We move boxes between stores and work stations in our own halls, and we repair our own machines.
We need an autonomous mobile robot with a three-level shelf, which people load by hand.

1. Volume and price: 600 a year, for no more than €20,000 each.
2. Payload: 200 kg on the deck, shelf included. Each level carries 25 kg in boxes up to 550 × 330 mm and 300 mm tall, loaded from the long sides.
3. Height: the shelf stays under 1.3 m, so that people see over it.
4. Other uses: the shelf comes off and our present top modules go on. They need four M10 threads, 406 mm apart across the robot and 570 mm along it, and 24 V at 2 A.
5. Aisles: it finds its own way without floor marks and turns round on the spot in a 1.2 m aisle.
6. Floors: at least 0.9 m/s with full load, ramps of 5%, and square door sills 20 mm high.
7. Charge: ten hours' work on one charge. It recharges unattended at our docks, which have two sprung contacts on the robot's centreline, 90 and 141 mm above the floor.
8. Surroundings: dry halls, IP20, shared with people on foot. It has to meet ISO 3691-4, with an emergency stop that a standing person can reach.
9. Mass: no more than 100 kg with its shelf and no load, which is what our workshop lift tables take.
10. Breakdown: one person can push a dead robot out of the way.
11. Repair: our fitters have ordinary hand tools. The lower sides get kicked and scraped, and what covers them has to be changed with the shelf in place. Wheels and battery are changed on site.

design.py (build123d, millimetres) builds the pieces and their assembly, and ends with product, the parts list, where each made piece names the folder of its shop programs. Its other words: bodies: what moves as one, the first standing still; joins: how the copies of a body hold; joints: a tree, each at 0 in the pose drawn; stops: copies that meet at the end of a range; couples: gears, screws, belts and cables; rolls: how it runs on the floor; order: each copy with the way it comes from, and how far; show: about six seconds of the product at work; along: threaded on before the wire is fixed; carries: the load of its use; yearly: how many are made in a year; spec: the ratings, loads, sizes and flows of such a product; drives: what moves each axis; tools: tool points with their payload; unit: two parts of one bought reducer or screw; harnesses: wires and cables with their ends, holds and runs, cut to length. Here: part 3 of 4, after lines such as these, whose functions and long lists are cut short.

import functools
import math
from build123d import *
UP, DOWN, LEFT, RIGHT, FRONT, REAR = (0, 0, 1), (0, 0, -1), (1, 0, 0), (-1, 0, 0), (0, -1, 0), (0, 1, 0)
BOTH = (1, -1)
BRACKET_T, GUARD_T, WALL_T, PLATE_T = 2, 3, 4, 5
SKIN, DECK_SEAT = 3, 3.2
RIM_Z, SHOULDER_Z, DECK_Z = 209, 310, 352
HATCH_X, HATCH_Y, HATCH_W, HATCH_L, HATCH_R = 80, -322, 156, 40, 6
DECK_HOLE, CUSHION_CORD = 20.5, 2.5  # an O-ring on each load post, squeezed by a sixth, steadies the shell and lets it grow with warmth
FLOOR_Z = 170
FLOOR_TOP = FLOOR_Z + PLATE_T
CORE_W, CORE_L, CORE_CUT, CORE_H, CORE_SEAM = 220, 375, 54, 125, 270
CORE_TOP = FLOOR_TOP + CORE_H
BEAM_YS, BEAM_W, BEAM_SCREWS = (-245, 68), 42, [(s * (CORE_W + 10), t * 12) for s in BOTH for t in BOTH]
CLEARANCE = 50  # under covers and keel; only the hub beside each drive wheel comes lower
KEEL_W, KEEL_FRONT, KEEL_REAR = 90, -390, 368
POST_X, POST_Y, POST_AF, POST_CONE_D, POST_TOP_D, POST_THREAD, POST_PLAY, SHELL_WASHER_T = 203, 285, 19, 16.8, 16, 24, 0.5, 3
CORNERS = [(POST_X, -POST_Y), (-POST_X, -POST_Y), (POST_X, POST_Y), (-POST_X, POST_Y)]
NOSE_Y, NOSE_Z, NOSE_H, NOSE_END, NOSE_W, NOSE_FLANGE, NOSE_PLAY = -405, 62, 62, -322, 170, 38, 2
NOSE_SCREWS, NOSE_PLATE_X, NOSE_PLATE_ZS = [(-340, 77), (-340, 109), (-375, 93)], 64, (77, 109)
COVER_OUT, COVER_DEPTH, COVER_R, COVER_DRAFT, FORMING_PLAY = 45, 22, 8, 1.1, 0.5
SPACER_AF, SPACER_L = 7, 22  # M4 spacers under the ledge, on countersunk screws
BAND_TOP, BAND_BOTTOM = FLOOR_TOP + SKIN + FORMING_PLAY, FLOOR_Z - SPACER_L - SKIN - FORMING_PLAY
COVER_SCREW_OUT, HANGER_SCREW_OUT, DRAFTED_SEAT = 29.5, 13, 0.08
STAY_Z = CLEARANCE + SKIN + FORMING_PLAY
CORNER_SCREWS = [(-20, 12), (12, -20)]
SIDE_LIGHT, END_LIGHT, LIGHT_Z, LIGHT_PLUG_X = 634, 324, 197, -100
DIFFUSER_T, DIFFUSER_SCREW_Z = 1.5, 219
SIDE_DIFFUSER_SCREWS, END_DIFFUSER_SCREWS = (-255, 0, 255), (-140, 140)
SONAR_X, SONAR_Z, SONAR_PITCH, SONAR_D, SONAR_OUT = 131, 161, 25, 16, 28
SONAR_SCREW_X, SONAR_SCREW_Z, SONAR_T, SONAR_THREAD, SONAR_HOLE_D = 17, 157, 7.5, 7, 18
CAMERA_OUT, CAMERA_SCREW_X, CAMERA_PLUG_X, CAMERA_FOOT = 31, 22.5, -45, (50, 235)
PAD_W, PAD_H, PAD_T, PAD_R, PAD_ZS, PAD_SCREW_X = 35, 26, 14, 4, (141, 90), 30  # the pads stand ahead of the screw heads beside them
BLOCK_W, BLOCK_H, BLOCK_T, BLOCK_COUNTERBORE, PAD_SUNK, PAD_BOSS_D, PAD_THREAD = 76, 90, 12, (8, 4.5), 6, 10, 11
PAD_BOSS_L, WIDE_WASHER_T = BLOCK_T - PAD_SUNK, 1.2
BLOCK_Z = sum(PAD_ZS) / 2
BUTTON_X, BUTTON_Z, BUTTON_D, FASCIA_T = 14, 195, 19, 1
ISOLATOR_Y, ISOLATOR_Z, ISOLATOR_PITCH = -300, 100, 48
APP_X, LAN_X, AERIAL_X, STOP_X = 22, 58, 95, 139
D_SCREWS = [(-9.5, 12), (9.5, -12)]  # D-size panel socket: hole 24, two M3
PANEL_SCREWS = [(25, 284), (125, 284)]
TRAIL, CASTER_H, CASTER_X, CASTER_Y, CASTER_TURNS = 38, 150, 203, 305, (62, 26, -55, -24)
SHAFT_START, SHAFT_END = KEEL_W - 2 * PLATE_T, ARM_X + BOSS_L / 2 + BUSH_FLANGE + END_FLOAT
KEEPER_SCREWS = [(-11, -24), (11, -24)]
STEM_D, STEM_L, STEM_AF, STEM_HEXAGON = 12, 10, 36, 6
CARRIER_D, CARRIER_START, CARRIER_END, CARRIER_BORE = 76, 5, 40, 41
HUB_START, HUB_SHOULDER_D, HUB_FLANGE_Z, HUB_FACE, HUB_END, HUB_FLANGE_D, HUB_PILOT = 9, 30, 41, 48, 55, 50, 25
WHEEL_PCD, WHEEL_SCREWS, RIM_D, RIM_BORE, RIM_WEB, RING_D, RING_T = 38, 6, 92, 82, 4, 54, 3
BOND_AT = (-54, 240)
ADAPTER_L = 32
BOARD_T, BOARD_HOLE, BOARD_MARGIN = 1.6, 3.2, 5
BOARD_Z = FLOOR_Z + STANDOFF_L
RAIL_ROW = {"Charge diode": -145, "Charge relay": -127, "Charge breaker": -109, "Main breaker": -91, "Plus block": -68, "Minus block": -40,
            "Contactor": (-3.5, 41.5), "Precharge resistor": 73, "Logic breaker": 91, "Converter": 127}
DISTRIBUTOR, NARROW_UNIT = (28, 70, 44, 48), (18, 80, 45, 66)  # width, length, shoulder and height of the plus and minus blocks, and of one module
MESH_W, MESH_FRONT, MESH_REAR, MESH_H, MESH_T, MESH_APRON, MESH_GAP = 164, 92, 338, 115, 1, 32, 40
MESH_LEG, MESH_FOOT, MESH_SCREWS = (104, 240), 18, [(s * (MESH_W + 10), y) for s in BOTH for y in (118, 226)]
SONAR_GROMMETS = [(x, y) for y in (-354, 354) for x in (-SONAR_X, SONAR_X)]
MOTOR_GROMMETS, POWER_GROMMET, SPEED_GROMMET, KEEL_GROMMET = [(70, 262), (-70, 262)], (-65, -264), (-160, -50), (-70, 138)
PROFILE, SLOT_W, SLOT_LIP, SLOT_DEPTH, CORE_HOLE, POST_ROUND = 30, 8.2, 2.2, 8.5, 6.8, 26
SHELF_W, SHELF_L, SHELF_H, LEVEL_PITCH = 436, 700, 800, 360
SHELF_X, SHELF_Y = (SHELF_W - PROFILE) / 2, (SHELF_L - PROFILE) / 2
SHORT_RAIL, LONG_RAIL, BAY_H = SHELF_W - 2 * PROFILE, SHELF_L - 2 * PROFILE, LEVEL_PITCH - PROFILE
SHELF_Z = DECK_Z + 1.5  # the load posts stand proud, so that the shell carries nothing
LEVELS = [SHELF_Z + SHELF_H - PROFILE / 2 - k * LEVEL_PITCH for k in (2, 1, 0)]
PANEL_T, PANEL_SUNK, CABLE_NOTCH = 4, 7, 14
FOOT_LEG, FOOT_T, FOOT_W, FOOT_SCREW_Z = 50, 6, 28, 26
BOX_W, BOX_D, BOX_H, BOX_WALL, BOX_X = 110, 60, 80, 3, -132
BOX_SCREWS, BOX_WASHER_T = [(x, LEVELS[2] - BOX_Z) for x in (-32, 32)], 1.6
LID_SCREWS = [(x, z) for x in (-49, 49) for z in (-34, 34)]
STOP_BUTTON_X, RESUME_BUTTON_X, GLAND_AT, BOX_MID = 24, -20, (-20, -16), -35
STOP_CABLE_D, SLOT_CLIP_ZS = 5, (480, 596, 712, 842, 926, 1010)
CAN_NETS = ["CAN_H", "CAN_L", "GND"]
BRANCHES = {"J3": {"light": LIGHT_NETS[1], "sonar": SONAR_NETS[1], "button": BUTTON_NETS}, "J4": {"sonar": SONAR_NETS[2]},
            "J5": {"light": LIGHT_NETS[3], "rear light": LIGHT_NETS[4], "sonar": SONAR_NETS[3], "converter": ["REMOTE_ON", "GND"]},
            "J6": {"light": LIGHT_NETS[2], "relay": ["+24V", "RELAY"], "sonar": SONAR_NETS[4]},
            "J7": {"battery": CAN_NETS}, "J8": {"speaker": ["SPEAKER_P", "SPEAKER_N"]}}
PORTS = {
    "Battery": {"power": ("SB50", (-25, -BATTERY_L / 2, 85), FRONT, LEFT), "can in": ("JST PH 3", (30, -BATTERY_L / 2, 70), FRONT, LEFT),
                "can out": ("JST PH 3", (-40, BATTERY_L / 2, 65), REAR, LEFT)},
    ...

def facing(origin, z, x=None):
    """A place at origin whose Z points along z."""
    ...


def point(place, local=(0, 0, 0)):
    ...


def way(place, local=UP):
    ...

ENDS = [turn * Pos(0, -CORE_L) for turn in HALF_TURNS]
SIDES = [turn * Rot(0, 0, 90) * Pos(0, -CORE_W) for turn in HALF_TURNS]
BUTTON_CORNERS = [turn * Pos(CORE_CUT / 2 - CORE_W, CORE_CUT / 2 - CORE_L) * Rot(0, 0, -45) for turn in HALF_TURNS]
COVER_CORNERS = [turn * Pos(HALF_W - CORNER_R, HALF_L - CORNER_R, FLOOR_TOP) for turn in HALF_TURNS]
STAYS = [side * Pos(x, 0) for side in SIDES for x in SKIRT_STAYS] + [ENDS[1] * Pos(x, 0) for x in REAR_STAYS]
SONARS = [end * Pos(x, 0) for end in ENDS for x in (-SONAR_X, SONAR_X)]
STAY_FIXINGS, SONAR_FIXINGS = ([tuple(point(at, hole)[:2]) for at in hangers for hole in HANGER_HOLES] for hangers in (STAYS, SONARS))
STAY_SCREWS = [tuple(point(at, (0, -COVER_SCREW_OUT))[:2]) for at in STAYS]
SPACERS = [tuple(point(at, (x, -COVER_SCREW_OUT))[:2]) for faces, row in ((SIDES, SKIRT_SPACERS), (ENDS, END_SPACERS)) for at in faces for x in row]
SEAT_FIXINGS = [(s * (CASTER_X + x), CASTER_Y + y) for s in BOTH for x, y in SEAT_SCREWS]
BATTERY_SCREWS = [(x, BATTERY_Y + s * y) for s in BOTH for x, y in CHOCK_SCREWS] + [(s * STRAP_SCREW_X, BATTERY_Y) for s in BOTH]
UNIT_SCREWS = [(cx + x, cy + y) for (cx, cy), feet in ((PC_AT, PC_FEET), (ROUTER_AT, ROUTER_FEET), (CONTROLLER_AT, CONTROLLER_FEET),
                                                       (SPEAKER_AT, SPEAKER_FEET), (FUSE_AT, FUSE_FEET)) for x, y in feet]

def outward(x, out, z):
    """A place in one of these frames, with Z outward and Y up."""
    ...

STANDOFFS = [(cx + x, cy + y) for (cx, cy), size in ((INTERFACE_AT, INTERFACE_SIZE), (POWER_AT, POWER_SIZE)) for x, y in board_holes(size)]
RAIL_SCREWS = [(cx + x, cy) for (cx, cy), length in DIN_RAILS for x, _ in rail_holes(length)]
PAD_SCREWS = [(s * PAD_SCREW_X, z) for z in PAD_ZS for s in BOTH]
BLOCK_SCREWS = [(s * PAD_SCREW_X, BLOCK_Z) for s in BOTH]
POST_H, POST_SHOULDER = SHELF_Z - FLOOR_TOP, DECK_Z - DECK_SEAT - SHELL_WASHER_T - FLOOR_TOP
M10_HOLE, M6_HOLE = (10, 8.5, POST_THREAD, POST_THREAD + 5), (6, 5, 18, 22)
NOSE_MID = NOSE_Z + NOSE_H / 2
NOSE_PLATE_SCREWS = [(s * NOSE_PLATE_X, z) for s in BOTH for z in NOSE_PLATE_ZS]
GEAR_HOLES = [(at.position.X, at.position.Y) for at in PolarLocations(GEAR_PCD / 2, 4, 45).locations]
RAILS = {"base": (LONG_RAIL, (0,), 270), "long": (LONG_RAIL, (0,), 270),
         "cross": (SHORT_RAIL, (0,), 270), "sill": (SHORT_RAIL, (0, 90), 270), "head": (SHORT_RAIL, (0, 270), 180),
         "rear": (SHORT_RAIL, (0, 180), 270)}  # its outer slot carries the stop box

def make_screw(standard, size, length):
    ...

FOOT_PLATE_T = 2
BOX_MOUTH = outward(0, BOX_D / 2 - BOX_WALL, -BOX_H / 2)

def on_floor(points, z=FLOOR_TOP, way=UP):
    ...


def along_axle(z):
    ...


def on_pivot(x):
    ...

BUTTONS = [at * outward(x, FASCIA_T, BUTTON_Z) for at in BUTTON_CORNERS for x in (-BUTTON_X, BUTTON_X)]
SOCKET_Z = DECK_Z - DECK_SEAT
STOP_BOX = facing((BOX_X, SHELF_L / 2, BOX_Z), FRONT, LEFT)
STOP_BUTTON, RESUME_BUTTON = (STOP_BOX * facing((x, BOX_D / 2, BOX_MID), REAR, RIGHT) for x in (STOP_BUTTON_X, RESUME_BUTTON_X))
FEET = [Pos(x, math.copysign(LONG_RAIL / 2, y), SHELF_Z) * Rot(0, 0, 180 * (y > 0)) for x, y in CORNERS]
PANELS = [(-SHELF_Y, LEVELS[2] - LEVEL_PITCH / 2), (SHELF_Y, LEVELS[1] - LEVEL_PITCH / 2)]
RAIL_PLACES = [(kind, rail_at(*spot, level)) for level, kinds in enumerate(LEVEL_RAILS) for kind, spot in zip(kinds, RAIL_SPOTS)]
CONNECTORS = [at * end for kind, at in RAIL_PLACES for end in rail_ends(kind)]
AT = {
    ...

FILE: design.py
    "Sonar holder": [at * Pos(0, 0, FLOOR_Z) for at in SONARS],
    "Sonar": [at * outward(0, SONAR_OUT, SONAR_Z) for at in SONARS],
    "Sonar can": [at * outward(s * SONAR_PITCH / 2, SONAR_OUT + SONAR_T, SONAR_Z) for at in SONARS for s in BOTH],
    "Button fascia": [at * outward(0, 0, BUTTON_Z) for at in BUTTON_CORNERS],
    "Reset button": BUTTONS[:1],
    "Push button": [BUTTONS[1], RESUME_BUTTON],
    "Release switch": BUTTONS[2:3],
    "Charge socket": BUTTONS[3:],
    "Panel nut": [at * Pos(0, 0, -FASCIA_T - WALL_T - 3) for at in BUTTONS] + [RESUME_BUTTON * Pos(0, 0, -BOX_WALL - 3)],
    "Socket panel": on_floor([(HATCH_X, HATCH_Y)], SOCKET_Z),
    "Socket panel nut": [facing((x, WALL_T + GUARD_T - CORE_L, z), REAR) for x, z in PANEL_SCREWS],
    "Supply socket": on_floor([(APP_X, HATCH_Y)], SOCKET_Z),
    "Network socket": on_floor([(LAN_X, HATCH_Y)], SOCKET_Z),
    **dict.fromkeys(("Stop socket", "Stop plug"), on_floor([(STOP_X, HATCH_Y)], SOCKET_Z)),
    **dict.fromkeys(("Aerial socket", "Aerial nut", "Aerial"), on_floor([(AERIAL_X, HATCH_Y)], SOCKET_Z)),
    "Nose bracket": [facing((s * KEEL_W, NOSE_Y + WALL_T, NOSE_MID), (0, 0, s), (s, 0, 0)) for s in BOTH],
    "Nose washer": [facing((s * (KEEL_W + WALL_T), y, z), (s, 0, 0)) for s in BOTH for y, z in NOSE_SCREWS] + [outward(x, -NOSE_Y, z) for x, z in NOSE_PLATE_SCREWS],
    "Nose plate": [outward(0, -NOSE_Y - WALL_T, 0)],
    "Pad block": [outward(0, -NOSE_Y, BLOCK_Z)],
    "Charging pad": [outward(0, BLOCK_T - PAD_SUNK - NOSE_Y, z) for z in PAD_ZS],
    "Pad washer": [facing((0, NOSE_Y, z), REAR) for z in PAD_ZS],
    "Cover stay": [at * Pos(0, 0, STAY_Z) for at in STAYS],
    "Spacer": on_floor(SPACERS, FLOOR_Z - SPACER_L),
    "Spacer screw": on_floor(SPACERS),
    "Side skirt": [at * outward(0, COVER_OUT, 0) for at in SIDES],
    "Front cover": [ENDS[0] * outward(0, COVER_OUT, 0)],
    "Rear cover": [ENDS[1] * outward(0, COVER_OUT, 0)],
    "Corner cover": COVER_CORNERS,
    "Side light strip": [at * outward(0, 0, LIGHT_Z) for at in SIDES],
    "End light strip": [at * outward(0, 0, LIGHT_Z) for at in ENDS],
    "Side diffuser": [at * Pos(0, 0, LIGHT_Z) for at in SIDES],
    "End diffuser": [at * Pos(0, 0, LIGHT_Z) for at in ENDS],
    "Top shell": [Pos(0, 0, RIM_Z)],
    "Cushion ring": on_floor(CORNERS, DECK_Z - DECK_SEAT + CUSHION_CORD / 2),
    "Shelf foot": FEET,
    "Shelf post": [Pos(math.copysign(SHELF_X, x), math.copysign(SHELF_Y, y), SHELF_Z) * Rot(0, 0, turn) for (x, y), turn in zip(CORNERS, (90, 0, 180, 270))],
    **{f"{kind.title()} rail": [at for k, at in RAIL_PLACES if k == kind] for kind in RAILS},
    **dict.fromkeys(("Connector anchor", "Connector barrel"), CONNECTORS),
    "Connector nut": [facing(point(at, (0, 0, -SLOT_LIP)), way(at), Vector(way(at)).cross(Vector(UP))) for at in CONNECTORS],
    "Shelf plate": [Pos(0, 0, z) for z in LEVELS],
    "Shelf panel": [outward(0, -y, z) for y, z in PANELS],
    "Long strip": [at * Pos(PROFILE / 2, 0) for kind, at in RAIL_PLACES if RAILS[kind][0] == LONG_RAIL],
    "Short strip": [at * Pos(PROFILE / 2, 0) for kind, at in RAIL_PLACES if RAILS[kind][0] == SHORT_RAIL]
                   + [facing((0, y, z + s * BAY_H / 2), LEFT, (0, 0, -s)) for y, z in PANELS for s in BOTH],
    "Upright strip": [facing((s * SHORT_RAIL / 2, y, z), UP, (-s, 0, 0)) for y, z in PANELS for s in BOTH],
    "Foot nut": [at * facing((0, -SLOT_LIP, FOOT_SCREW_Z), REAR, LEFT) for at in FEET],
    "Slot nut": [STOP_BOX * facing((x, y, SLOT_LIP), DOWN, REAR) for x, y in BOX_SCREWS],
    "Slot clip": [facing((-SHELF_X, LONG_RAIL / 2, z), UP, FRONT) for z in SLOT_CLIP_ZS],
    "Stop box": [STOP_BOX],
    "Stop box lid": [STOP_BOX * BOX_MOUTH],
    "Stop button": [STOP_BUTTON],
    "Stop button nut": [STOP_BUTTON * Pos(0, 0, -BOX_WALL - 5)],
    "Gland": [STOP_BOX * facing((*GLAND_AT, 0), UP, LEFT)],
    "Gland nut": [STOP_BOX * facing((*GLAND_AT, -BOX_WALL), DOWN, LEFT)],
    "Box washer": [STOP_BOX * facing((x, y, -BOX_WALL), DOWN) for x, y in BOX_SCREWS],
}
AT["Post cap"] = [at * Pos(0, 0, SHELF_H) for at in AT["Shelf post"]]

# Screws: standard, size, length, and the seat of each head
SCREWS = {
    "Seat screw": ("ISO7380", 8, 20, on_floor(SEAT_FIXINGS)),
    "Keeper screw": ("ISO4762", 5, 16, [at * Pos(p) for at in on_pivot(KEEL_W + PLATE_T) for p in KEEPER_SCREWS]),
    "Shaft screw": ("ISO4762", 8, 16, on_pivot(SHAFT_END + 3)),
    "Gearbox screw": ("ISO4762", 5, 50, [at * Pos(p) for at in along_axle(CARRIER_END) for p in GEAR_HOLES]),
    "Wheel screw": ("ISO7380", 5, 14, [at * p for at in along_axle(HUB_FACE + RIM_WEB + RING_T) for p in PolarLocations(WHEEL_PCD / 2, WHEEL_SCREWS).locations]),
    "Battery screw": ("ISO7380", 5, 12, on_floor(BATTERY_SCREWS, FLOOR_TOP + WALL_T)),
    "Bond screw": ("ISO4762", 5, 10, on_floor([BOND_AT], FLOOR_TOP + 1)),
    "Isolator screw": ("ISO7380", 4, 10, [AT["Isolator"][0] * Pos(0, s * ISOLATOR_PITCH / 2, PLATE_T) for s in BOTH]),
    "Rail screw": ("ISO7380", 4, 6, on_floor(RAIL_SCREWS, FLOOR_TOP + 1)),
    "Unit screw": ("ISO7380", 4, 8, on_floor(UNIT_SCREWS, FLOOR_TOP + FOOT_PLATE_T)),
    "Beam screw": ("ISO7380", 4, 10, on_floor([(x, at + y) for at in BEAM_YS for x, y in BEAM_SCREWS], CORE_TOP + PLATE_T)),
    "Mesh screw": ("ISO7380", 4, 6, on_floor(MESH_SCREWS, FLOOR_TOP + MESH_T)),
    "Board screw": ("ISO7380", 3, 6, on_floor(STANDOFFS, BOARD_Z + BOARD_T)),
    "Scanner screw": ("ISO4762", 5, 18, [at * Pos(0, 0, WIDE_WASHER_T) for at in AT["Scanner washer"]]),
    "Camera screw": ("ISO7380", 3, 6, [AT["Depth camera"][0] * facing((s * CAMERA_SCREW_X, 0, -BRACKET_T), DOWN) for s in BOTH]),
    "Camera bracket screw": ("ISO7380", 4, 6, [ENDS[0] * outward(s * CAMERA_FOOT[0], BRACKET_T, CAMERA_FOOT[1]) for s in BOTH]),
    "Sonar screw": ("ISO7380", 3, 8, [at * facing((s * SONAR_SCREW_X, BRACKET_T - SONAR_OUT, SONAR_SCREW_Z), REAR) for at in SONARS for s in BOTH]),
    "Panel screw": ("ISO7380", 5, 10, [ENDS[0] * outward(x, 0, z) for x, z in PANEL_SCREWS]),
    "Socket screw": ("ISO7380", 3, 6, on_floor([(x + dx, HATCH_Y + dy) for x in (APP_X, LAN_X, STOP_X) for dx, dy in D_SCREWS], SOCKET_Z + 2)),
    "Nose screw": ("ISO7380", 5, 14, [at * Pos(0, 0, 1) for at in AT["Nose washer"]]),
    "Terminal screw": ("ISO4762", 5, 10, [at * Pos(0, 0, WIDE_WASHER_T) for at in AT["Pad washer"]]),
    "Pad block screw": ("ISO4762", 4, 12, [outward(x, BLOCK_T - BLOCK_COUNTERBORE[1] - NOSE_Y, z) for x, z in BLOCK_SCREWS]),
    "Stay screw": ("ISO7380", 4, 10, on_floor(STAY_FIXINGS, FLOOR_Z - WALL_T, DOWN)),
    "Holder screw": ("ISO7380", 4, 8, on_floor(SONAR_FIXINGS, FLOOR_Z - BRACKET_T, DOWN)),
    "Cover screw": ("ISO7380", 4, 8, on_floor(STAY_SCREWS, CLEARANCE + DRAFTED_SEAT, DOWN) + on_floor(SPACERS, BAND_BOTTOM + DRAFTED_SEAT, DOWN)),
    "Front screw": ("ISO7380", 4, 12, [ENDS[0] * outward(x, COVER_OUT, z) for x, z in PAD_SCREWS]),
    "Corner screw": ("ISO7380", 4, 8, [at * Pos(x, y, SKIN) for at in COVER_CORNERS for x, y in CORNER_SCREWS]),
    "Diffuser screw": ("ISO7380", 3, 6, [at * outward(x, DIFFUSER_T, DIFFUSER_SCREW_Z)
                                         for faces, row in ((SIDES, SIDE_DIFFUSER_SCREWS), (ENDS, END_DIFFUSER_SCREWS)) for at in faces for x in row]),
    "Deck bolt": ("ISO7380", 10, 25, on_floor(CORNERS, SHELF_Z + FOOT_T)),
    "Foot screw": ("ISO7380", 8, 14, [at * facing((0, FOOT_T, FOOT_SCREW_Z), REAR) for at in FEET]),
    "Box screw": ("ISO7380", 6, 12, [at * Pos(0, 0, BOX_WASHER_T) for at in AT["Box washer"]]),
    "Lid screw": ("ISO7380", 3, 10, [STOP_BOX * BOX_MOUTH * Pos(x, y, BOX_WALL) for x, y in LID_SCREWS]),
}
AT.update({name: screw[3] for name, screw in SCREWS.items()})


def placed(name, piece):
    return [at * piece for at in AT[name]]


def screws(name):
    return placed(name, make_screw(*SCREWS[name][:3]))


def every(*names):
    return [f"{name}-{k + 1}" for name in names for k in range(len(AT[name]))]


def share(k, count, *names):
    """The copies that belong to the k-th of count like units."""
    return [copy for name in names for n, copy in enumerate(every(name)) if n * count // len(AT[name]) == k - 1]


def place_of(copy):
    name, _, number = copy.rpartition("-")
    return AT[name][int(number) - 1]


# ---------------------------------------------------------------- wiring
# Battery rail, 24 V, 24 A: battery with its 30 A fuse > isolator > main breaker 25 A > plus block; minus block > battery, and to a bare spot on the frame.
# Charge rail, 13 A: dock pads > charge relay, or rear socket > blocking diode; then charge breaker 16 A > the isolator's battery side.
#   The pack charges with the robot off or isolated, and neither pads nor socket are live from it.
# Drive rail, 18 A: plus block > contactor 1 > contactor 2 > motor controller > phases, brake and encoder of each motor (drive looms).
#   Contactor 2 closes a second after contactor 1, when the resistor across it has charged the controller's capacitors with 0.14 A at most.
#   That is too little to hold the brakes open, so either contactor alone lets them close.
# Brake release, 0.9 A: charge breaker > release switch at the rear left corner > fuse 2 A > the controller's release input > both brakes.
#   It works with the robot stopped, off or isolated, and off the charger when the pack is flat.
# Logic rail, 24 V, 6 A: plus block > logic breaker 10 A > converter > power board > safety controller, interface board, deck socket, computer, router
#   and the motor controller's logic, which keeps counting the encoders through a stop.
#   The blue button starts the converter and the interface board holds it on; it lets go once the computer has shut down.
# 5 V rail, 3 A, from the interface board: light strips, sonars, the blue button's lamp and the loudspeaker; the board also drives the charge relay.
# Safety controller: inputs from both scanners, the stop button (two channels), resume, reset, and the sense contacts of charge socket and release switch.
#   From each encoder's second output it watches speed and direction, and picks the scanners' fields over their EFI pairs.
#   A stop asks the motor controller for a quick stop; 0.6 s later, or at once if the wheels don't slow, it takes the torque off and drops both contactors,
#   whose mirror contacts it reads back. Without the drive rail the brakes close.
# Data: RS-422 from each scanner through its serial adapter to the computer; CAN from the interface board through the battery to the motor controller;
#   USB from board and camera to the computer; Ethernet from computer, safety controller and deck socket to the router; coax from the router to the aerial.

MOUNT_H = 5
MOUNTS = []  # place and carrier of each tie mount
COLOURS = ("white", "yellow", "green", "blue", "grey", "violet", "orange", "brown")


def port(copy, name=None, **more):
    """The end of a harness at a socket or terminal of a bought unit."""
    ports, place = PORTS[copy.rpartition("-")[0]], place_of(copy)
    kind, mouth, out, row = ports[name] if name else next(iter(ports.values()))
    return {"on": copy, "by": kind, "at": point(place, mouth), "out": way(place, out), "row": way(place, row), **more}


def header(ref, board="Interface board-1", **more):
    return {"board": board, "ref": ref, **more}


def output(ref):
    return header(ref, "Power board-1", keyed="numbered sleeves")


def tie(carrier, spot, normal, along, bundle):
    """A cable tie round a bundle of that diameter, on a mount that is stuck to the carrier."""
    MOUNTS.append((facing(spot, normal, along), carrier))
    return {"tie": f"Tie mount-{len(MOUNTS)}", "at": point(MOUNTS[-1][0], (0, 0, MOUNT_H + bundle / 2)), "along": along}


def floor_tie(x, y, along, bundle):
    return tie("Floor-1", (x, y, FLOOR_TOP), UP, along, bundle)


def side_tie(s, y, z, bundle):
    return tie(f"Side wall-{1 if s > 0 else 2}", (s * (CORE_W - WALL_T), y, z), (-s, 0, 0), REAR, bundle)


def end_tie(k, x, z, bundle):
    s = BOTH[k - 1]
    return tie(f"End wall-{k}", (x, s * (WALL_T - CORE_L), z), (0, s, 0), LEFT, bundle)


def keel_tie(s, y, z, bundle):
    return tie("Keel-1", (s * (KEEL_W - PLATE_T), y, z), (-s, 0, 0), REAR, bundle)


def beam_tie(k, x, row, bundle, side=DOWN, along=LEFT):
    """Row -1 is halfway to the beam's front edge, 1 halfway to its rear edge."""
    return tie(f"Cross beam-{k}", (x, BEAM_YS[k - 1] + row * BEAM_W / 4, CORE_TOP + PLATE_T * (side == UP)), side, along, bundle)


def block_tie(unit, bundle):
    return tie(f"{unit}-1", point(AT[unit][0], (0, 0, DISTRIBUTOR[-1])), UP, REAR, bundle)


def breakout(spot, along):
    return {"at": spot, "along": along}


def covered(cover, *via):
    return {"via": list(via), "cover": cover}


def wire(net, start, end, size, amps):
    """Ends without a pin are single terminals; plus is red and ground black unless the size names a colour."""
    colour = "" if size.split()[-1] in COLOURS else " black" if net == "GND" else " red"
    return [net, *(end if "." in end else end + ".1" for end in (start, end)), size + colour, amps]


def pair(net, start, end, size, amps):
    return [wire(net, start, end, size, amps), wire("GND", start + ".2", end + ".2", size, amps)]


def signals(nets, start, end, first=1, size="AWG24", amps=0.05):
    """One wire for each net, from the pins of start that begin at first to the pins of end."""
    return [wire(net, f"{start}.{first + k}", f"{end}.{k + 1}", size if net == "GND" or net[0] == "+" else f"{size} {COLOURS[k]}", amps)
            for k, net in enumerate(nets)]

def branches(ref):
    """The wires from a header of the interface board to the ends that its branches are named for."""
    wires = []
    for end, nets in BRANCHES[ref].items():
        wires += signals(nets, "board", end, len(wires) + 1, amps=0.6 if "light" in end else 0.05)
    return wires


def multicore(kind, diameter, start, end, nets, amps):
    return {"kind": kind, "d": diameter, "from": start, "to": end, "cores": [[net, str(k + 1), str(k + 1), COLOURS[k], amps] for k, net in enumerate(nets)]}


def scanner_cable(k):
    return multicore("6x0.14 screened cable", 4.8, "scanner", "fields", ["+24V_SAFETY", "GND", f"OSSD{k}A", f"OSSD{k}B", f"EFI{k}A", f"EFI{k}B"], 0.25)


def scan_data_cable(k):
    return multicore("3x0.14 screened twisted cable", 4, "scan data", "adapter", [f"SCAN{k}P", f"SCAN{k}N", "GND"], 0.02)


def adapter(k):
    place = AT["Serial adapter"][k - 1]
    return {"on": "Computer-1", "drawn": f"Serial adapter-{k}", "by": "USB-A", "at": point(place, (0, 0, ADAPTER_L)), "out": way(place)}


def ready_made(kind, start, end):
    return {"kind": kind, "d": {"USB cable": 4, "Cat6 slim patch cable": 4, "coax RG174": 2.8}[kind], "from": start, "to": end}


def harness(name, ends, runs, wires=(), holds=None, cables=(), after="End light strip-2"):
    return {"name": name, "after": after, "ends": ends, "holds": holds or {}, "runs": runs, "wires": list(wires), "cables": list(cables)}


def link(name, net, start, end, size, amps, length, *points):
    """One wire between two terminals, bent by hand."""
    return harness(name, {"a": port(*start), "b": port(*end)}, [["a", length, *points, "b"]], [wire(net, "a", "b", size, amps)])


def drive_loom(k, s):
    x, y = MOTOR_GROMMETS[k - 1]
    return harness(
        f"Drive loom {k}",
        {"motor": port(f"Motor stator-{k}"), "brake": port(f"Brake-{k}"), "encoder": port(f"Encoder-{k}", "drive"),
         **{f"{name} output": port("Motor controller-1", f"{name}{k}", keyed="left and right sleeves") for name in ("motor", "brake", "encoder")}},
        [["motor", 140, "keel"], ["brake", 150, "keel"], ["encoder", 165, "keel"],
         covered("braid", "keel", 130, [x, y - 15, 135], [x, y, FLOOR_Z], "riser"),
         ["riser", 125, [s * 48, y, 255], "motor output"], ["riser", 120, [s * 48, 276, 248], "brake output"], ["riser", 145, [s * 52, 290, 258], "encoder output"]],
        [*signals([f"{phase}{k}" for phase in "UVW"], "motor output", "motor", size="1.5 mm2 silicone", amps=10),
         *pair(f"BRAKE{k}", "brake output", "brake", "AWG22 silicone", 0.45)],
        {"keel": keel_tie(s, 190, 125, 10), "riser": breakout([x, y, 195], UP)},
        [multicore("8x0.08 screened robot cable", 4.2, "encoder output", "encoder", [f"+5V_M{k}", "GND", *(f"{track}{k}" for track in ("A", "B", "Z", "HU", "HV", "HW"))], 0.05)])


STOP_NETS = ["STOP1_TEST", "STOP1", "STOP2_TEST", "STOP2", "+24V_SAFETY", "RESUME"]
LANE_X, LOOM_Z = -96, 212
SCAN_SLANT, PATCH_SLANT = (0.6, -0.8, 0), (0.9, 0.4, 0)  # ties that stand aslant lift their cables over the rear beam's edges
NOTCH_X, NOTCH_Y = (CABLE_NOTCH - SHORT_RAIL) / 2, (LONG_RAIL - CABLE_NOTCH) / 2
HEAVY, MEDIUM = "6 mm2 silicone", "2.5 mm2 silicone"

HARNESSES = [
    harness("Battery loom",
            {"battery": port("Battery-1", "power"), "switch in": port("Isolator-1", "1"), "switch charge": port("Isolator-1", "1b"), "switch out": port("Isolator-1", "2"),
             **{name: {"on": f"Terminal screw-{k}", "by": "ring M5", "at": point(AT["Terminal screw"][k - 1]), "out": (0, 0.7, rise), "row": REAR}
                for k, name, rise in ((1, "pad plus", -0.7), (2, "pad minus", 0.7))},
             "main": port("Main breaker-1", "1"), "charge": port("Charge breaker-1", "1"), "relay": port("Charge relay-1", "1"),
             "minus": port("Minus block-1", "f1"), "dock minus": port("Minus block-1", "f3")},
            [["battery", 120, [-32, -280, 250], [-58, -278, 222], "fork"], covered("braid", "fork", 190, [*POWER_GROMMET, FLOOR_Z], [-40, -262, 135], [10, -280, 150], "keel"),
             ["keel", 128, [35, -365, 128], "pad plus"], ["keel", 140, [35, -360, 100], "pad minus"], covered("braid", "fork", 74, "lane 1", 137, "lane 2", 71, "lane 3"),
             ["keel", 125, [5, -345, 140], [-5, -310, 121], "switch charge"], ["keel", 140, [10, -348, 134], [-3, -310, 110], "switch in"], ["keel", 165, [15, -350, 125], [0, -310, 88], "switch out"],
             ["lane 3", 90, "main"], ["lane 3", 90, "charge"], ["lane 3", 100, [-108, 72, 200], "relay"], ["lane 3", 115, [-85, 62, 190], "minus"], ["lane 3", 120, [-85, 62, 208], "dock minus"]],
            [wire("BATTERY", "battery.1", "switch in", HEAVY, 24), wire("SWITCHED", "switch out", "main", HEAVY, 24), wire("GND", "battery.2", "minus", HEAVY, 24),
             wire("BATTERY", "charge", "switch charge", HEAVY, 13), wire("DOCK", "pad plus", "relay", MEDIUM, 13), wire("GND", "pad minus", "dock minus", MEDIUM, 13)],
            {"fork": breakout([-78, -252, 208], (-0.6, 0.8, 0)), "keel": tie("Floor-1", (12, -315, FLOOR_Z), DOWN, REAR, 14),
             **{f"lane {k}": floor_tie(LANE_X, y, REAR, 14) for k, y in ((1, -190), (2, -55), (3, 15))}}),
    link("Main link", "+24V_MAIN", ("Main breaker-1", "2"), ("Plus block-1", "r4"), HEAVY, 24, 63, [-77, 206, 216]),
    link("Drive link 1", "+24V_MAIN", ("Plus block-1", "r2"), ("Contactor-1", "2"), HEAVY, 18, 89, [-32, 205, 200]),
    link("Drive link 2", "+24V_K1", ("Contactor-1", "1"), ("Contactor-2", "1"), HEAVY, 18, 70, [19, 80, 212]),
    link("Drive link 3", "+24V_DRIVE", ("Contactor-2", "2"), ("Motor controller-1", "+"), HEAVY, 18, 81, [28, 212, 234]),
    link("Drive return", "GND", ("Minus block-1", "r4"), ("Motor controller-1", "-"), HEAVY, 18, 77, [-22, 212, 234]),
    link("Precharge link 1", "+24V_K1", ("Contactor-2", "1b"), ("Precharge resistor-1", "1"), HEAVY, 0.14, 57, [57, 82, 201]),
    link("Precharge link 2", "+24V_DRIVE", ("Precharge resistor-1", "2"), ("Contactor-2", "2b"), HEAVY, 0.14, 57, [57, 202, 201]),
    link("Logic link 1", "+24V_MAIN", ("Plus block-1", "f4"), ("Logic breaker-1", "1"), HEAVY, 7, 208, [-50, 72, 228], [58, 64, 215]),
    link("Logic link 2", "+24V_LOGIC", ("Logic breaker-1", "2"), ("Converter-1", "in+"), MEDIUM, 7, 57, [109, 205, 204]),
    link("Logic return", "GND", ("Minus block-1", "f2"), ("Converter-1", "in-"), MEDIUM, 7, 180, [-10, 74, 192], [88, 72, 190]),
    link("Charge link 1", "CHARGER", ("Charge relay-1", "2b"), ("Charge breaker-1", "2"), MEDIUM, 13, 50, [-118, 204, 211]),
    link("Charge link 2", "CHARGER", ("Charge diode-1", "cathode"), ("Charge relay-1", "2"), MEDIUM, 13, 52, [-136, 204, 211]),
    harness("Frame bond", {"block": port("Minus block-1", "r1"), "frame": {"on": "Bond screw-1", "by": "ring M5", "at": point(AT["Bond screw"][0]), "out": FRONT, "row": UP}},
            [["block", 53, "frame"]], [wire("GND", "block", "frame", HEAVY, 1)]),
    harness("Charge socket loom",
            {"socket": port("Charge socket-1", "pins", pitch=6), "diode": port("Charge diode-1", "anode"), "minus": port("Minus block-1", "r3"),
             "switch": port("Release switch-1", "pins", pitch=6), "breaker": port("Charge breaker-1", "2b"), "fuse": port("Release fuse-1", "1")},
            [["socket", 110, [140, 330, 190], "tie 1"], ["switch", 140, [160, 308, 190], [125, 330, 186], "tie 1"],
             covered("sleeve", "tie 1", 130, "tie 2", 105, [-95, 328, 185], "tie 3"), ["switch", 68, "fuse"],
             ["tie 3", 100, "diode"], ["tie 3", 100, "breaker"], ["tie 3", 130, [-70, 225, 215], "minus"]],
            [wire("CORD", "socket.1", "diode", MEDIUM, 13), wire("GND", "socket.2", "minus", MEDIUM, 13),
             wire("CHARGER", "breaker", "switch.1", MEDIUM, 0.9), wire("RELEASE_SWITCHED", "switch.2", "fuse", MEDIUM, 0.9)],
            {"tie 1": floor_tie(70, 342, LEFT, 9), "tie 2": floor_tie(-55, 342, LEFT, 9), "tie 3": floor_tie(-110, 275, REAR, 9)}),
    link("Release link", "BRAKE_RELEASE", ("Release fuse-1", "2"), ("Motor controller-1", "release"), MEDIUM, 0.9, 130, [50, 316, 205], [24, 320, 234]),
    drive_loom(1, 1), drive_loom(2, -1),
    harness("Speed loom",
            {**{f"encoder {k}": port(f"Encoder-{k}", "safety") for k in (1, 2)},
             **{f"monitor {k}": port("Safety controller-1", f"encoder{k}", keyed="left and right sleeves") for k in (1, 2)}},
            [["encoder 1", 130, [17, -45, 125], "keel"], ["encoder 2", 130, [-5, -35, 118], [2, -58, 146], "keel"],
             ["keel", 180, [-KEEL_W, *KEEL_GROMMET], [-135, -58, 137], [*SPEED_GROMMET, FLOOR_Z], "riser"], ["riser", 90, "monitor 1"], ["riser", 71, "monitor 2"]], [],
            {"keel": tie("Floor-1", (-35, KEEL_GROMMET[0], FLOOR_Z), DOWN, LEFT, 7), "riser": breakout([*SPEED_GROMMET, 188], UP)},
            [multicore("6x0.08 screened robot cable", 4.3, f"monitor {k}", f"encoder {k}", [f"+5V_S{k}", "GND", *(f"SPEED{k}_{track}" for track in ("AP", "AN", "BP", "BN"))], 0.05)
             for k in (1, 2)]),
    harness("Logic supply loom",
            {"converter": port("Converter-1", "out"), "inlet": header("J1", "Power board-1"), "computer output": output("J5"), "router output": output("J6"),
             "computer": port("Computer-1", "supply"), "router": port("Router-1", "supply")},
            [["converter", 120, [120, 85, 250], "left"], covered("braid", "left", 149, "right"), ["right", 115, "inlet"], ["right", 155, "computer output"], ["right", 150, "router output"],
             ["left", 145, [105, 50, 280], "router"], ["left", 215, [100, 60, 270], [90, 0, 215], "floor"], ["floor", 80, "computer"]],
            [*pair("+24V", "converter", "inlet", "AWG18", 5.8), *pair("+24V_PC", "computer output", "computer", "AWG20", 1.7),
             *pair("+24V_ROUTER", "router output", "router", "AWG22", 0.3)],
            {"left": beam_tie(2, 60, 1, 6), "right": beam_tie(2, -88, 1, 6), "floor": floor_tie(108, -52, LEFT, 4)}),
    harness("Safety supply", {"output": output("J2"), "safety": port("Safety controller-1", "supply")}, [["output", 140, "safety"]],
            pair("+24V_SAFETY", "output", "safety", "AWG20", 1.2)),
    harness("Front safety loom",
            {"scanner": port("Scanner-1", "system"), "deck": port("Stop socket-1", pitch=2.4), "fields": port("Safety controller-1", "front scanner", fitted_in_place=True, keyed="coding pegs"),
             "stop": port("Safety controller-1", "stop", keyed="coding pegs")},
            [["scanner", 165, "left"], ["deck", 120, "left"], covered("braid", "left", 126, "right"), ["right", 95, [-105, -262, 280], "fields"], ["right", 150, [-125, -270, 262], "stop"]],
            signals(STOP_NETS, "stop", "deck"), {"left": beam_tie(1, 70, -1, 8), "right": beam_tie(1, -55, -1, 8)}, [scanner_cable(1)]),
    harness("Front scan data cable", {"scan data": port("Scanner-1", "data"), "adapter": adapter(1)}, [["scan data", 95, "adapter"]], cables=[scan_data_cable(1)]),
    harness("Rear scan data cable", {"scan data": port("Scanner-2", "data"), "adapter": adapter(2)},
            [["scan data", 218, [-176, 300, 251], "right", 120, [-196, 106, 282], "beam 1", 150, "beam 2", 149, "beam 3", 122, [165, 32, 306], "left", 125, "adapter"]], [],
            {"right": side_tie(-1, 135, 248, 4), "left": side_tie(1, 0, 280, 4),
             **{f"beam {k}": beam_tie(2, x, row, 4, UP, along) for k, x, row, along in ((1, -158, 0.5, SCAN_SLANT), (2, -17, 1, LEFT), (3, 125, -0.5, SCAN_SLANT))}}, [scan_data_cable(2)]),
    harness("Rear safety loom",
            {"scanner": port("Scanner-2", "system"), "fields": port("Safety controller-1", "rear scanner", fitted_in_place=True, keyed="coding pegs"),
             "interlocks": port("Safety controller-1", "interlocks", fitted_in_place=True, keyed="coding pegs"),
             "socket": port("Charge socket-1", "sense", pitch=3), "switch": port("Release switch-1", "sense", pitch=3)},
            [["scanner", 141, [-177, 303, 266], "tie 1", 95, "tie 2", 131, "tie 3", 110, "fields"], ["tie 3", 115, "interlocks"],
             ["socket", 100, [150, 342, 212], "rear 1"], ["switch", 130, [165, 318, 204], [140, 350, 225], "rear 1"],
             covered("braid", "rear 1", 120, "rear 2", 115, "rear 3", 200, [-172, 345, 275], [-182, 295, 277], "tie 1")],
            [*signals(["CORD_TEST", "CORD_OUT"], "interlocks", "socket"), *signals(["RELEASE_TEST", "BRAKES_SET"], "interlocks", "switch", 3)],
            {**{f"tie {k}": side_tie(-1, y, 280, 7) for k, y in ((1, 220), (2, 130), (3, 0))},
             **{f"rear {k}": end_tie(2, x, 250, 4) for k, x in ((1, 100), (2, -15), (3, -125))}}, [scanner_cable(2)]),
    harness("Reset lead", {"button": port("Reset button-1"), "safety": port("Safety controller-1", "reset")}, [["button", 125, [-169, -290, 222], "safety"]],
            signals(["RESET", "+24V_SAFETY", "RESET_LAMP", "GND"], "safety", "button")),
    harness("Safety output loom",
            {"safety": port("Safety controller-1", "outputs"), "k1": port("Contactor-1", "coil", keyed="coding pegs"), "k2": port("Contactor-2", "coil", keyed="coding pegs"),
             "drive": port("Motor controller-1", "stop"), "logic": port("Motor controller-1", "logic"), "logic output": output("J7")},
            [["safety", 200, [-135, 20, 275], "beam"], ["logic output", 145, "beam"], ["beam", 85, "fork"], ["fork", 55, "k1"], ["fork", 95, "k2"],
             covered("braid", "beam", 130, [-62, 72, 258], [-68, 96, 242], "block"), ["block", 185, [-12, 255, 246], "drive"], ["block", 160, [-14, 236, 244], "logic"]],
            [*signals(["COIL1", "GND", "+24V_SAFETY"], "safety", "k1", 1, "AWG22", 0.17), *signals(["COIL2", "GND", "MIRROR"], "safety", "k2", 4, "AWG22", 0.17),
             wire("MIRROR_LINK", "k1.4", "k2.4", "AWG22 blue", 0.02), *signals(["TORQUE_OFF1", "TORQUE_OFF2", "QUICK_STOP", "GND"], "safety", "drive", 7, "AWG22"),
             *pair("+24V_CONTROL", "logic output", "logic", "AWG22", 0.2)],
            {"beam": beam_tie(2, -90, -1, 6), "fork": breakout([-25, 66, 255], LEFT), "block": block_tie("Plus block", 6)}),
    harness("Front loom", {"board": header("J3"), "light": port("End light strip-1"), "sonar": port("Sonar-1"), "button": port("Push button-1", keyed="blue housing")},
            [["board", 80, "wall"], ["wall", 60, [-92, -350, 208], "light"], ["wall", 160, [-125, -356, 210], [*SONAR_GROMMETS[0], FLOOR_Z], "sonar"],
             ["wall", 130, [-125, -335, 222], [-143, -322, 203], "button"]], branches("J3"), {"wall": end_tie(1, -68, 222, 5)}),
    harness("Front sonar lead", {"board": header("J4"), "sonar": port("Sonar-2")},
            [["board", 70, "wall"], ["wall", 115, [*SONAR_GROMMETS[1], FLOOR_Z], "sonar"]], branches("J4"), {"wall": end_tie(1, 95, LOOM_Z, 3)}),
    harness("Left loom", {"board": header("J5"), "light": port("Side light strip-1"), "rear light": port("End light strip-2"), "sonar": port("Sonar-3"), "converter": port("Converter-1", "remote")},
            [covered("braid", "board", 150, "beam", 150, "wall 1", 131, "wall 2", 150, "wall 3", 150, "floor"), ["wall 1", 85, [190, -105, 215], "light"], ["wall 2", 145, [165, 75, 238], "converter"],
             ["floor", 170, [135, 335, 205], [*SONAR_GROMMETS[3], FLOOR_Z], "sonar"], ["floor", 130, [110, 330, 205], "rear light"]], branches("J5"),
            {"beam": beam_tie(1, 140, 1, 6), "wall 1": side_tie(1, -130, 248, 6), "wall 2": side_tie(1, 0, 248, 5), "wall 3": side_tie(1, 142, LOOM_Z, 5),
             "floor": floor_tie(170, 278, REAR, 5)}),
    harness("Right loom",
            {"board": header("J6"), "inlet": header("J1"), "deck": port("Supply socket-1", pitch=5), "board output": output("J3"), "deck output": output("J4"),
             "light": port("Side light strip-2"), "relay": port("Charge relay-1", "coil"), "sonar": port("Sonar-4")},
            [["board", 110, [-60, -308, 220], "front"], ["inlet", 115, [-60, -322, 226], "front"], ["deck", 215, [-50, -330, 255], "front"],
             covered("braid", "front", 150, [-180, -280, 195], "wall 1", 141, "wall 2", 141, "wall 3", 141, "wall 4", 105, "rear"),
             ["wall 2", 130, [-190, -5, 232], "board output"], ["wall 2", 150, [-192, 12, 236], "deck output"],
             ["wall 3", 75, [-190, 88, 202], "light"], ["wall 3", 120, [-160, 82, 232], "relay"], ["rear", 160, [-137, 346, 196], [*SONAR_GROMMETS[2], FLOOR_Z], "sonar"]],
            [*branches("J6"), *pair("+24V_BOARD", "board output", "inlet", "AWG22", 0.6),
             wire("+24V_DECK", "deck output.1", "deck.4", "AWG20", 2), wire("GND", "deck output.2", "deck.1", "AWG20", 2)],  # 4-pin XLR supply: 0 V on pin 1, plus on pin 4
            {"front": floor_tie(-115, -318, LEFT, 6), "rear": floor_tie(-170, 278, REAR, 3),
             **{f"wall {k}": side_tie(-1, y, LOOM_Z, d) for k, y, d in ((1, -225, 6), (2, -85, 6), (3, 55, 4), (4, 195, 3))}}),
    harness("Loudspeaker lead", {"board": header("J8"), "speaker": port("Loudspeaker-1")}, [covered("twisted", "board", 135, [-90, -285, 230], "speaker")], branches("J8")),
    harness("CAN lead 1", {"board": header("J7"), "battery": port("Battery-1", "can in")},
            [covered("twisted", "board", 80, "battery")], branches("J7")),
    harness("CAN lead 2", {"battery": port("Battery-1", "can out"), "drive": port("Motor controller-1", "can")},
            [covered("twisted", "battery", 100, "block", 205, [-14, 290, 250], "drive")],
            signals(CAN_NETS, "battery", "drive", size="AWG26"), {"block": block_tie("Minus block", 2)}),
    harness("Camera cable", {"camera": port("Depth camera-1"), "computer": port("Computer-1", "camera")},
            [["camera", 140, [-25, -348, 270], "wall"], ["wall", 150, [115, -320, 228], "computer"]], [], {"wall": end_tie(1, 55, 255, 4)}, [ready_made("USB cable", "camera", "computer")]),
    harness("Board cable", {"board": header("J2"), "computer": port("Computer-1", "board")}, [["board", 85, "computer"]], cables=[ready_made("USB cable", "board", "computer")]),
    harness("Computer patch", {"computer": port("Computer-1", "lan"), "router": port("Router-1", "computer")}, [["computer", 155, [178, -62, 230], [184, -35, 262], "router"]],
            cables=[ready_made("Cat6 slim patch cable", "computer", "router")]),
    harness("Safety patch", {"safety": port("Safety controller-1", "lan"), "router": port("Router-1", "safety")},
            [["safety", 190, [-118, 12, 308], [-95, 42, 312], "right"], ["right", 143, "left"], ["left", 170, [130, 30, 308], "router"]], [],
            {"right": beam_tie(2, -60, -0.75, 4, UP, PATCH_SLANT), "left": beam_tie(2, 80, 0, 4, UP)}, [ready_made("Cat6 slim patch cable", "safety", "router")]),
    harness("Deck data loom", {"deck": port("Network socket-1"), "aerial": port("Aerial socket-1"), "router": port("Router-1", "deck"), "radio": port("Router-1", "aerial")},
            [["deck", 62, "beam"], ["aerial", 110, "beam"], ["beam", 195, "wall"], ["wall", 165, "router"], ["wall", 200, "radio"]], [],
            {"beam": beam_tie(1, 72, 1, 7, UP, REAR), "wall": side_tie(1, -130, 280, 7)},
            [ready_made("Cat6 slim patch cable", "deck", "router"), ready_made("coax RG174", "aerial", "radio")]),
    harness("Stop box cable",
            {"plug": {"on": "Stop socket-1", "drawn": "Stop plug-1", "by": "XLR 7", "at": point(AT["Stop plug"][0], (30, 0, 15)), "out": LEFT},
             "strip": {"by": "strip", "at": point(AT["Gland"][0], (0, 0, -16)), "along": REAR}, "stop": port("Stop button-1", pitch=3), "resume": port("Push button-2", fitted_in_place=True)},
            [["plug", 315, [187, -302, 371], [184, -278, 390], [155, -274, 384], [120, -282, 369], [40, -285, 368], [-12, -280, 378], [-32, -255, 398], "plate 1",
              141, "plate 2", 141, "plate 3", 430, [-55, 190, 362], [-100, 255, 357], [-150, 287, 371], [NOTCH_X, NOTCH_Y, LEVELS[0]], "clip 1", 116.1, "clip 2", 116.1, "clip 3",
              145, [NOTCH_X, NOTCH_Y, LEVELS[1]], "clip 4", 84.1, "clip 5", 84.1, "clip 6", 148, [-201, 308, 1040], [-157, 302, 1086], "gland", 23, "strip"],
             ["strip", 85, [-125, 410, 1110], "stop"], ["strip", 30, "resume"]],
            [*signals(STOP_NETS[:4], "strip", "stop", size="0.14 mm2"), *signals(STOP_NETS[4:], "strip", "resume", 5, "0.14 mm2")],
            {**{f"plate {k}": tie("Shelf plate-1", (-40, y, LEVELS[0] - PANEL_T / 2), DOWN, REAR, STOP_CABLE_D) for k, y in ((1, -215), (2, -75), (3, 65))},
             **{f"clip {k}": {"by": f"Slot clip-{k}", "at": point(at), "along": UP} for k, at in enumerate(AT["Slot clip"], 1)},
             "gland": {"by": "Gland-1", "at": point(AT["Gland"][0], (0, 0, 7)), "along": REAR}},
            [multicore("6x0.14 cable", STOP_CABLE_D, "plug", "strip", STOP_NETS, 0.05)], after="Panel nut-5"),
]
AT["Tie mount"] = [place for place, _ in MOUNTS]


# ---------------------------------------------------------------- order of assembly

def put(copies, side=None, travel=60):
    step = {"put": [copies] if isinstance(copies, str) else copies}
    return {**step, "from": side, "travel": travel} if side else step


def axially(copies, travel=25, local=UP):
    """Each copy comes along its own axis: one step for each direction."""
    sides = {}
    for copy in copies:
        sides.setdefault(tuple(way(place_of(copy), local)), []).append(copy)
    return [put(together, side, travel) for side, together in sides.items()]


def from_inside(copies, travel, local=UP, opening=UP):
    """Each copy enters the frame through its opening, then goes home along its own axis."""
    return [{"put": step["put"], "path": [[v * travel for v in step["from"]], [v * 200 for v in opening]]} for step in axially(copies, travel, local)]


def aside(name, steps, side, travel):
    return [{"group": name, "steps": steps}, put("@" + name, side, travel)]


def mounts_on(*carriers):
    return [copy for copy, (_, carrier) in zip(every("Tie mount"), MOUNTS) if carrier.startswith(carriers)]


def mounts_under_floor():
    return [mount for mount in mounts_on("Floor") if place_of(mount).position.Z < FLOOR_TOP]


GEARMOTOR_PARTS = ("Gearbox", "Gear output", "Gear pinion", "Motor stator", "Motor rotor", "Brake", "Brake disc", "Encoder", "Encoder disc")
CASTER_PARTS = ("Caster stem", "Caster fork", "Caster wheel", "Caster tyre")
HANDS = {1: "left", 2: "right"}
CASTER_NAMES = {1: "front left", 2: "front right", 3: "rear left", 4: "rear right"}


def bogie_steps(k):
    out, inboard = (LEFT, RIGHT) if k == 1 else (RIGHT, LEFT)
    hub = [put(f"Bearing carrier-{k}"), put(share(k, 2, "Bearing outer ring", "Bearing inner ring"), out, 30), put(f"Bore circlip-{k}", out, 20),
           put(f"Wheel hub-{k}", out), put(f"Hub circlip-{k}", inboard, 30)]
    wheel = [put(f"Wheel rim-{k}"), put(f"Wheel tread-{k}", out, 40)]
    return aside(f"{HANDS[k]} bogie", [
        put(f"Bogie arm-{k}"), put(f"Pivot boss-{k}", inboard), put(f"Caster pad-{k}", FRONT), *axially(share(k, 2, "Pivot bush")),
        put(share(k, 2, *GEARMOTOR_PARTS), inboard), *axially([f"Key-{k}"], 12, LEFT),
        *aside(f"{HANDS[k]} hub", hub, out, 60), *axially(share(k, 2, "Gearbox screw"), 70),
        *aside(f"{HANDS[k]} wheel", wheel, out, 60), put(f"Wheel ring-{k}", out, 20), *axially(share(k, 2, "Wheel screw")),
        put(share(k, 4, *CASTER_PARTS), DOWN, 30)], out, 280)


def plate_strips(k):
    return share(k, 3, "Long strip") + share(k, 5, "Short strip")


def panel_strips(k):
    return share(3 + k, 5, "Short strip") + share(k, 2, "Upright strip")


def level_steps(level):
    """A plate with its strips, four rails round it and their connectors."""
    rails = [f"{kind.title()} rail-{sum(k == kind for k, _ in RAIL_PLACES[:n + 1])}" for n, (kind, _) in enumerate(RAIL_PLACES) if n // 4 == level]
    nuts = [put(nut, RIGHT, 120) for nut in every("Slot nut")[::-1]] if level == 2 else []
    return aside(f"level {level + 1}", [
        put(f"Shelf plate-{level + 1}"), *axially(mounts_on(f"Shelf plate-{level + 1}")), *axially(plate_strips(level + 1), 20, RIGHT), *axially(rails, 30, RIGHT), *nuts,
        *axially(share(level + 1, 3, "Connector barrel"), 30, LEFT), *axially(share(level + 1, 3, "Connector anchor"), 40, DOWN),
        *axially(share(level + 1, 3, "Connector nut"), 25, DOWN)], UP, 60)


def panel_steps(k):
    return aside(f"panel {k}", [put(f"Shelf panel-{k}"), *axially(panel_strips(k), 20, RIGHT)], UP, 60)


def foot_steps(k):
    """The nut is started on its screw, and slides up the post's slot with the foot until that meets the rail."""
    return aside(f"foot {k}", [put(f"Shelf foot-{k}"), *axially([f"Foot screw-{k}"]), *axially([f"Foot nut-{k}"], local=DOWN)], DOWN, 60)


ORDER = [
    # The welded frame and its inserts
    put("Floor-1"), put(every("Floor nut", "Standoff"), DOWN, 20), *aside("keel", [put("Keel-1"), *axially(every("Keel nut"))], DOWN, 60),
    put(every("Cheek"), DOWN, 130), put(every("End wall"), UP), put(every("Side wall"), UP, 140), put(every("Corner plate"), UP),
    put(every("Small grommet", "Large grommet")[:-1], UP, 20), put(every("Large grommet")[-1], RIGHT, 20), put(every("Buffer"), DOWN, 20),
    *from_inside(mounts_under_floor()[:1], 30, opening=FRONT), *axially(mounts_under_floor()[1:], 130), *from_inside(mounts_on("Keel"), 30, opening=REAR),
    *from_inside([mount for mount in mounts_on("Floor", "End wall", "Side wall") if mount not in mounts_under_floor()], 30, opening=UP),
    # Isolator, scanners, load posts, rear caster seats and buttons
    put("Isolator-1", LEFT, 30), *axially(every("Isolator screw"), 15),
    *axially(every("Scanner bracket"), 60, FRONT), *axially(every("Scanner"), 130, FRONT),
    *[step for name in ("Scanner washer", "Scanner screw", "Jack screw", "Jack nut") for step in from_inside(every(name), 70)],
    put(every("Load post"), UP, 140), *axially(every("Post screw")), put(every("Caster seat"), DOWN, 30), *axially(every("Seat screw")),
    *axially(every("Button fascia")), *axially(["Reset button-1", "Push button-1", "Release switch-1", "Charge socket-1"], 40),
    *from_inside(every("Panel nut")[:4], 70, DOWN),
    # Ultrasonic sensors
    *[step for k in (1, 2, 3, 4) for step in aside(f"sonar {k}", [
        put(f"Sonar holder-{k}"), put(share(k, 4, "Sonar", "Sonar can"), way(AT["Sonar"][k - 1]), 20), *axially(share(k, 4, "Sonar screw"))], way(AT["Sonar"][k - 1]), 50)],
    *axially(every("Holder screw")),
    # Running gear
    *axially(every("Pivot shaft"), 200), put(every("Shaft keeper"), DOWN, 60), *axially(every("Keeper screw"), 100), *axially(every("Thrust washer"), 50),
    *bogie_steps(1), *bogie_steps(2), *axially(every("End washer")), *axially(every("Shaft screw")),
    put(share(3, 4, *CASTER_PARTS), DOWN, 30), put(share(4, 4, *CASTER_PARTS), DOWN, 30),
    # Spacers and cover stays
    put(every("Spacer screw"), UP, 20), put(every("Spacer"), DOWN, 20), *axially(every("Cover stay"), 60, FRONT), *axially(every("Stay screw")),
    # Control gear and battery
    put(every("Power rail", "Safety rail", "Battery chock"), UP, 200), *axially(every("Rail screw") + every("Battery screw")[:4]),
    *[put(copy, UP, 150) for copy in every(*RAIL_ROW, "Safety controller")], put(mounts_on("Plus block", "Minus block"), UP, 150),
    put(every("End stop", "Bond washer"), UP, 150), put("Bond screw-1", UP, 150),
    put(every("Motor controller", "Release fuse", "Computer", "Router", "Loudspeaker", "Interface board", "Power board"), UP, 150), *axially(every("Unit screw", "Board screw")),
    *axially(every("Serial adapter"), 15), put("Battery-1", UP, 200), *aside("strap", [put("Battery strap-1"), put("Foam pad-1", DOWN, 110)], UP, 150), *axially(every("Battery screw")[4:]),
    *[step for beam in every("Cross beam") for step in aside(beam.lower(), [put(beam), *axially(mounts_on(beam))], UP, 60)], *axially(every("Beam screw"), 60),
    *aside("deck sockets", [put("Socket panel-1"), *axially(every("Socket panel nut")),
                            put(every("Supply socket", "Network socket", "Stop socket"), UP), *axially(every("Socket screw")),
                            put("Aerial socket-1", DOWN, 20), put("Aerial nut-1", UP, 20)], UP, 100), *axially(every("Panel screw")),
    *aside("camera", [put("Camera bracket-1"), put("Depth camera-1", FRONT, 20), *axially(every("Camera screw"))], FRONT, 40),
    *axially(every("Camera bracket screw")), *axially(every("Side light strip", "End light strip")),
    put("Mesh cover-1", UP, 200), *axially(every("Mesh screw")),
    # The nose closes the keel once the isolator is wired; the pads' leads come out through its window to take their lugs
    put(every("Nose bracket"), FRONT, 100), put("Nose plate-1", FRONT), *axially(every("Nose washer"), 15), *axially(every("Nose screw"), 15),
    *aside("pads", [put("Pad block-1"), put(every("Charging pad"), FRONT, 20), *axially(every("Pad washer")), *axially(every("Terminal screw"))], FRONT, 40),
    *axially(every("Pad block screw")),
    # Covers
    *axially(every("Corner cover"), 60, Vector(1, 1).normalized()), *axially(every("Corner screw")),
    *axially(every("Side diffuser", "End diffuser"), 60, FRONT), *axially(every("Diffuser screw")),
    put(every("Shell washer"), UP, 20), put("Top shell-1", UP, 170), put(every("Cushion ring"), UP, 20),
    *axially(every("Side skirt", "Front cover", "Rear cover"), 60), *axially(every("Cover screw", "Front screw")),
    # The shelf is built aside: levels and panels are stacked on a fixture that sets their heights, and the posts slide down over the nuts one by one.
    # It goes on and comes off whole, by its four deck bolts
    put(every("Aerial", "Stop plug"), UP, 30),
    *aside("shelf", [*level_steps(0), *panel_steps(2), *level_steps(1), *panel_steps(1), *level_steps(2), *[put(post, UP, SHELF_H) for post in every("Shelf post")],
                     *[step for k in (1, 2, 3, 4) for step in foot_steps(k)], put(every("Post cap"), UP, 20)], UP, 60),
    *[step for bolt, (x, _) in zip(every("Deck bolt"), CORNERS) for step in from_inside([bolt], 28, opening=LEFT if x > 0 else RIGHT)],
    put(every("Slot clip"), FRONT, 20), put("Stop box-1", REAR), *from_inside(every("Box washer"), 15, opening=DOWN), *from_inside(every("Box screw"), 15, opening=DOWN),
    *axially(["Gland-1", "Stop button-1", "Push button-2"], 50), *from_inside(every("Gland nut"), 10, opening=DOWN),
    put(["Stop button nut-1", "Panel nut-5"], DOWN, 80), put("Stop box lid-1", DOWN), *axially(every("Lid screw")),
]


# ---------------------------------------------------------------- the list of pieces

def made(name, material, finish, **more):
    return {name: {"folder": name.lower().replace(" ", "_"), "material": material, "finish": finish, **more}}


def bought(name, what, material, finish, grams, **more):
    return {name: {"bought": what, "material": material, "finish": finish, "grams": grams, **more}}


def thread(male, size, pitch, start, end, spots=((0, 0),)):
    return [{"male": male, "d": size, "pitch": pitch, "from": [x, y, start], "to": [x, y, end]} for x, y in spots]


SHEET_ALU, PROFILE_ALU, BAR_ALU = "aluminium 5052-H32", "aluminium 6063-T6", "aluminium 6061-T6"
MILD, STRUCTURAL, SHEET_STEEL, FREE_CUTTING = "mild steel S235", "structural steel S355", "steel DC01", "free-cutting steel 11SMnPb30"
GREY, BLACK, LIGHT_BLUE, ANODISED, FRAME_COAT = "#666870 plastic", "black plastic", "#1c46ff plastic", "anodised aluminium", "#3a3c40 paint"
GEARMOTOR = ("brushless servo motor 24 V 200 W 3000 rpm with offset planetary and spur gearbox 18:1, spring-applied brake 24 V 1 Nm, "
             "encoder 500 lines with commutation tracks and a second independent output, sealed leads")
CASTER = "swivel castor 125 x 32, 110 kg, double ball race, 150 high, stem M12 with locking patch"
SONAR = "ultrasonic distance sensor 5 V 15 mA, two 16 mm capsules"
CONNECTOR = "central connector for 30 mm profile: anchor bolt M6, drawn in by the cone screw in its barrel"
ENCLOSURE = "ABS control station enclosure 110 x 60 x 80"
LOCKED = " with locking patch"  # DIN 267-28; the buffers' studs go in with liquid thread lock
SLOT_NUT = "slot nut M6 for slot 8"
PANEL_THREAD, NUT_THREAD = thread(True, BUTTON_D, 1, 0, -14), thread(False, 6, 1, 1.6, -5.5)

PIECES = {
    **made("Top shell", "ABS", GREY), **made("Side skirt", "ABS", GREY), **made("Front cover", "ABS", GREY), **made("Rear cover", "ABS", GREY),
    **made("Corner cover", "ABS", "#38393e plastic"), **made("Side diffuser", "PC", LIGHT_BLUE), **made("End diffuser", "PC", LIGHT_BLUE),
    **made("Floor", SHEET_ALU, FRAME_COAT), **made("Keel", SHEET_ALU, FRAME_COAT), **made("Cheek", SHEET_ALU, FRAME_COAT),
    **made("End wall", SHEET_ALU, FRAME_COAT), **made("Side wall", SHEET_ALU, FRAME_COAT), **made("Corner plate", SHEET_ALU, FRAME_COAT),
    **made("Cross beam", SHEET_ALU, "aluminium"),
    **made("Load post", FREE_CUTTING, "zinc steel", threads=thread(False, 6, 1, 0, M6_HOLE[2]) + thread(False, 10, 1.5, POST_H, POST_H - POST_THREAD)),
    **made("Caster seat", STRUCTURAL, "zinc steel"), **made("Nose bracket", MILD, "zinc steel"), **made("Nose plate", MILD, "zinc steel"),
    **made("Pad block", "acetal (POM)", BLACK), **made("Charging pad", "copper", "nickel"),
    **made("Cover stay", MILD, "black paint"), **made("Sonar holder", SHEET_STEEL, "zinc steel"), **made("Scanner bracket", MILD, "black paint"),
    **made("Camera bracket", SHEET_STEEL, "black paint"), **made("Button fascia", SHEET_STEEL, "black paint"), **made("Socket panel", MILD, "black paint"),
    **made("Battery chock", MILD, "zinc steel"), **made("Battery strap", MILD, "zinc steel"), **made("Mesh cover", "galvanised steel DX51D", "zinc steel"),
    **made("Interface board", "FR4", "green plastic"), **made("Power board", "FR4", "green plastic"),
    **made("Bogie arm", STRUCTURAL, "zinc steel"), **made("Caster pad", STRUCTURAL, "zinc steel"), **made("Pivot boss", MILD, "zinc steel"),
    **made("Pivot shaft", "steel C45", "blackened steel"), **made("Shaft keeper", MILD, "zinc steel"),
    **made("Bearing carrier", FREE_CUTTING, "blackened steel"), **made("Wheel hub", "steel C45", "zinc steel"), **made("Wheel rim", BAR_ALU, "black anodised aluminium"),
    **made("Wheel tread", "rubber", "#2a62a8 rubber"), **made("Wheel ring", MILD, "zinc steel"),
    **made("Shelf post", PROFILE_ALU, ANODISED), **made("Long rail", PROFILE_ALU, ANODISED), **made("Cross rail", PROFILE_ALU, ANODISED),
    **made("Sill rail", PROFILE_ALU, ANODISED), **made("Head rail", PROFILE_ALU, ANODISED), **made("Rear rail", PROFILE_ALU, ANODISED), **made("Base rail", PROFILE_ALU, ANODISED),
    **made("Shelf foot", STRUCTURAL, "zinc steel"), **made("Shelf plate", "phenolic laminate", "#a9a9ad plastic"), **made("Shelf panel", "phenolic laminate", "#55565f plastic"),

    **bought("Gearbox", GEARMOTOR, "steel", "blackened steel", 1000, threads=thread(False, 5, 0.8, 0, -13, GEAR_HOLES)),
    **bought("Gear output", GEARMOTOR, "steel", "steel", 350), **bought("Gear pinion", GEARMOTOR, "steel", "steel", 300),
    **bought("Motor stator", GEARMOTOR, "steel", "black paint", 1150),
    **bought("Motor rotor", GEARMOTOR, "steel", "steel", 400), **bought("Brake", GEARMOTOR, "steel", "zinc steel", 380),
    **bought("Brake disc", GEARMOTOR, "steel", "steel", 40), **bought("Encoder", GEARMOTOR, "PA6", BLACK, 40), **bought("Encoder disc", GEARMOTOR, "steel", "steel", 5),
    **bought("Caster stem", CASTER, "steel", "blackened steel", 100, threads=thread(True, STEM_D, 1.75, CASTER_H, CASTER_H + STEM_L)),
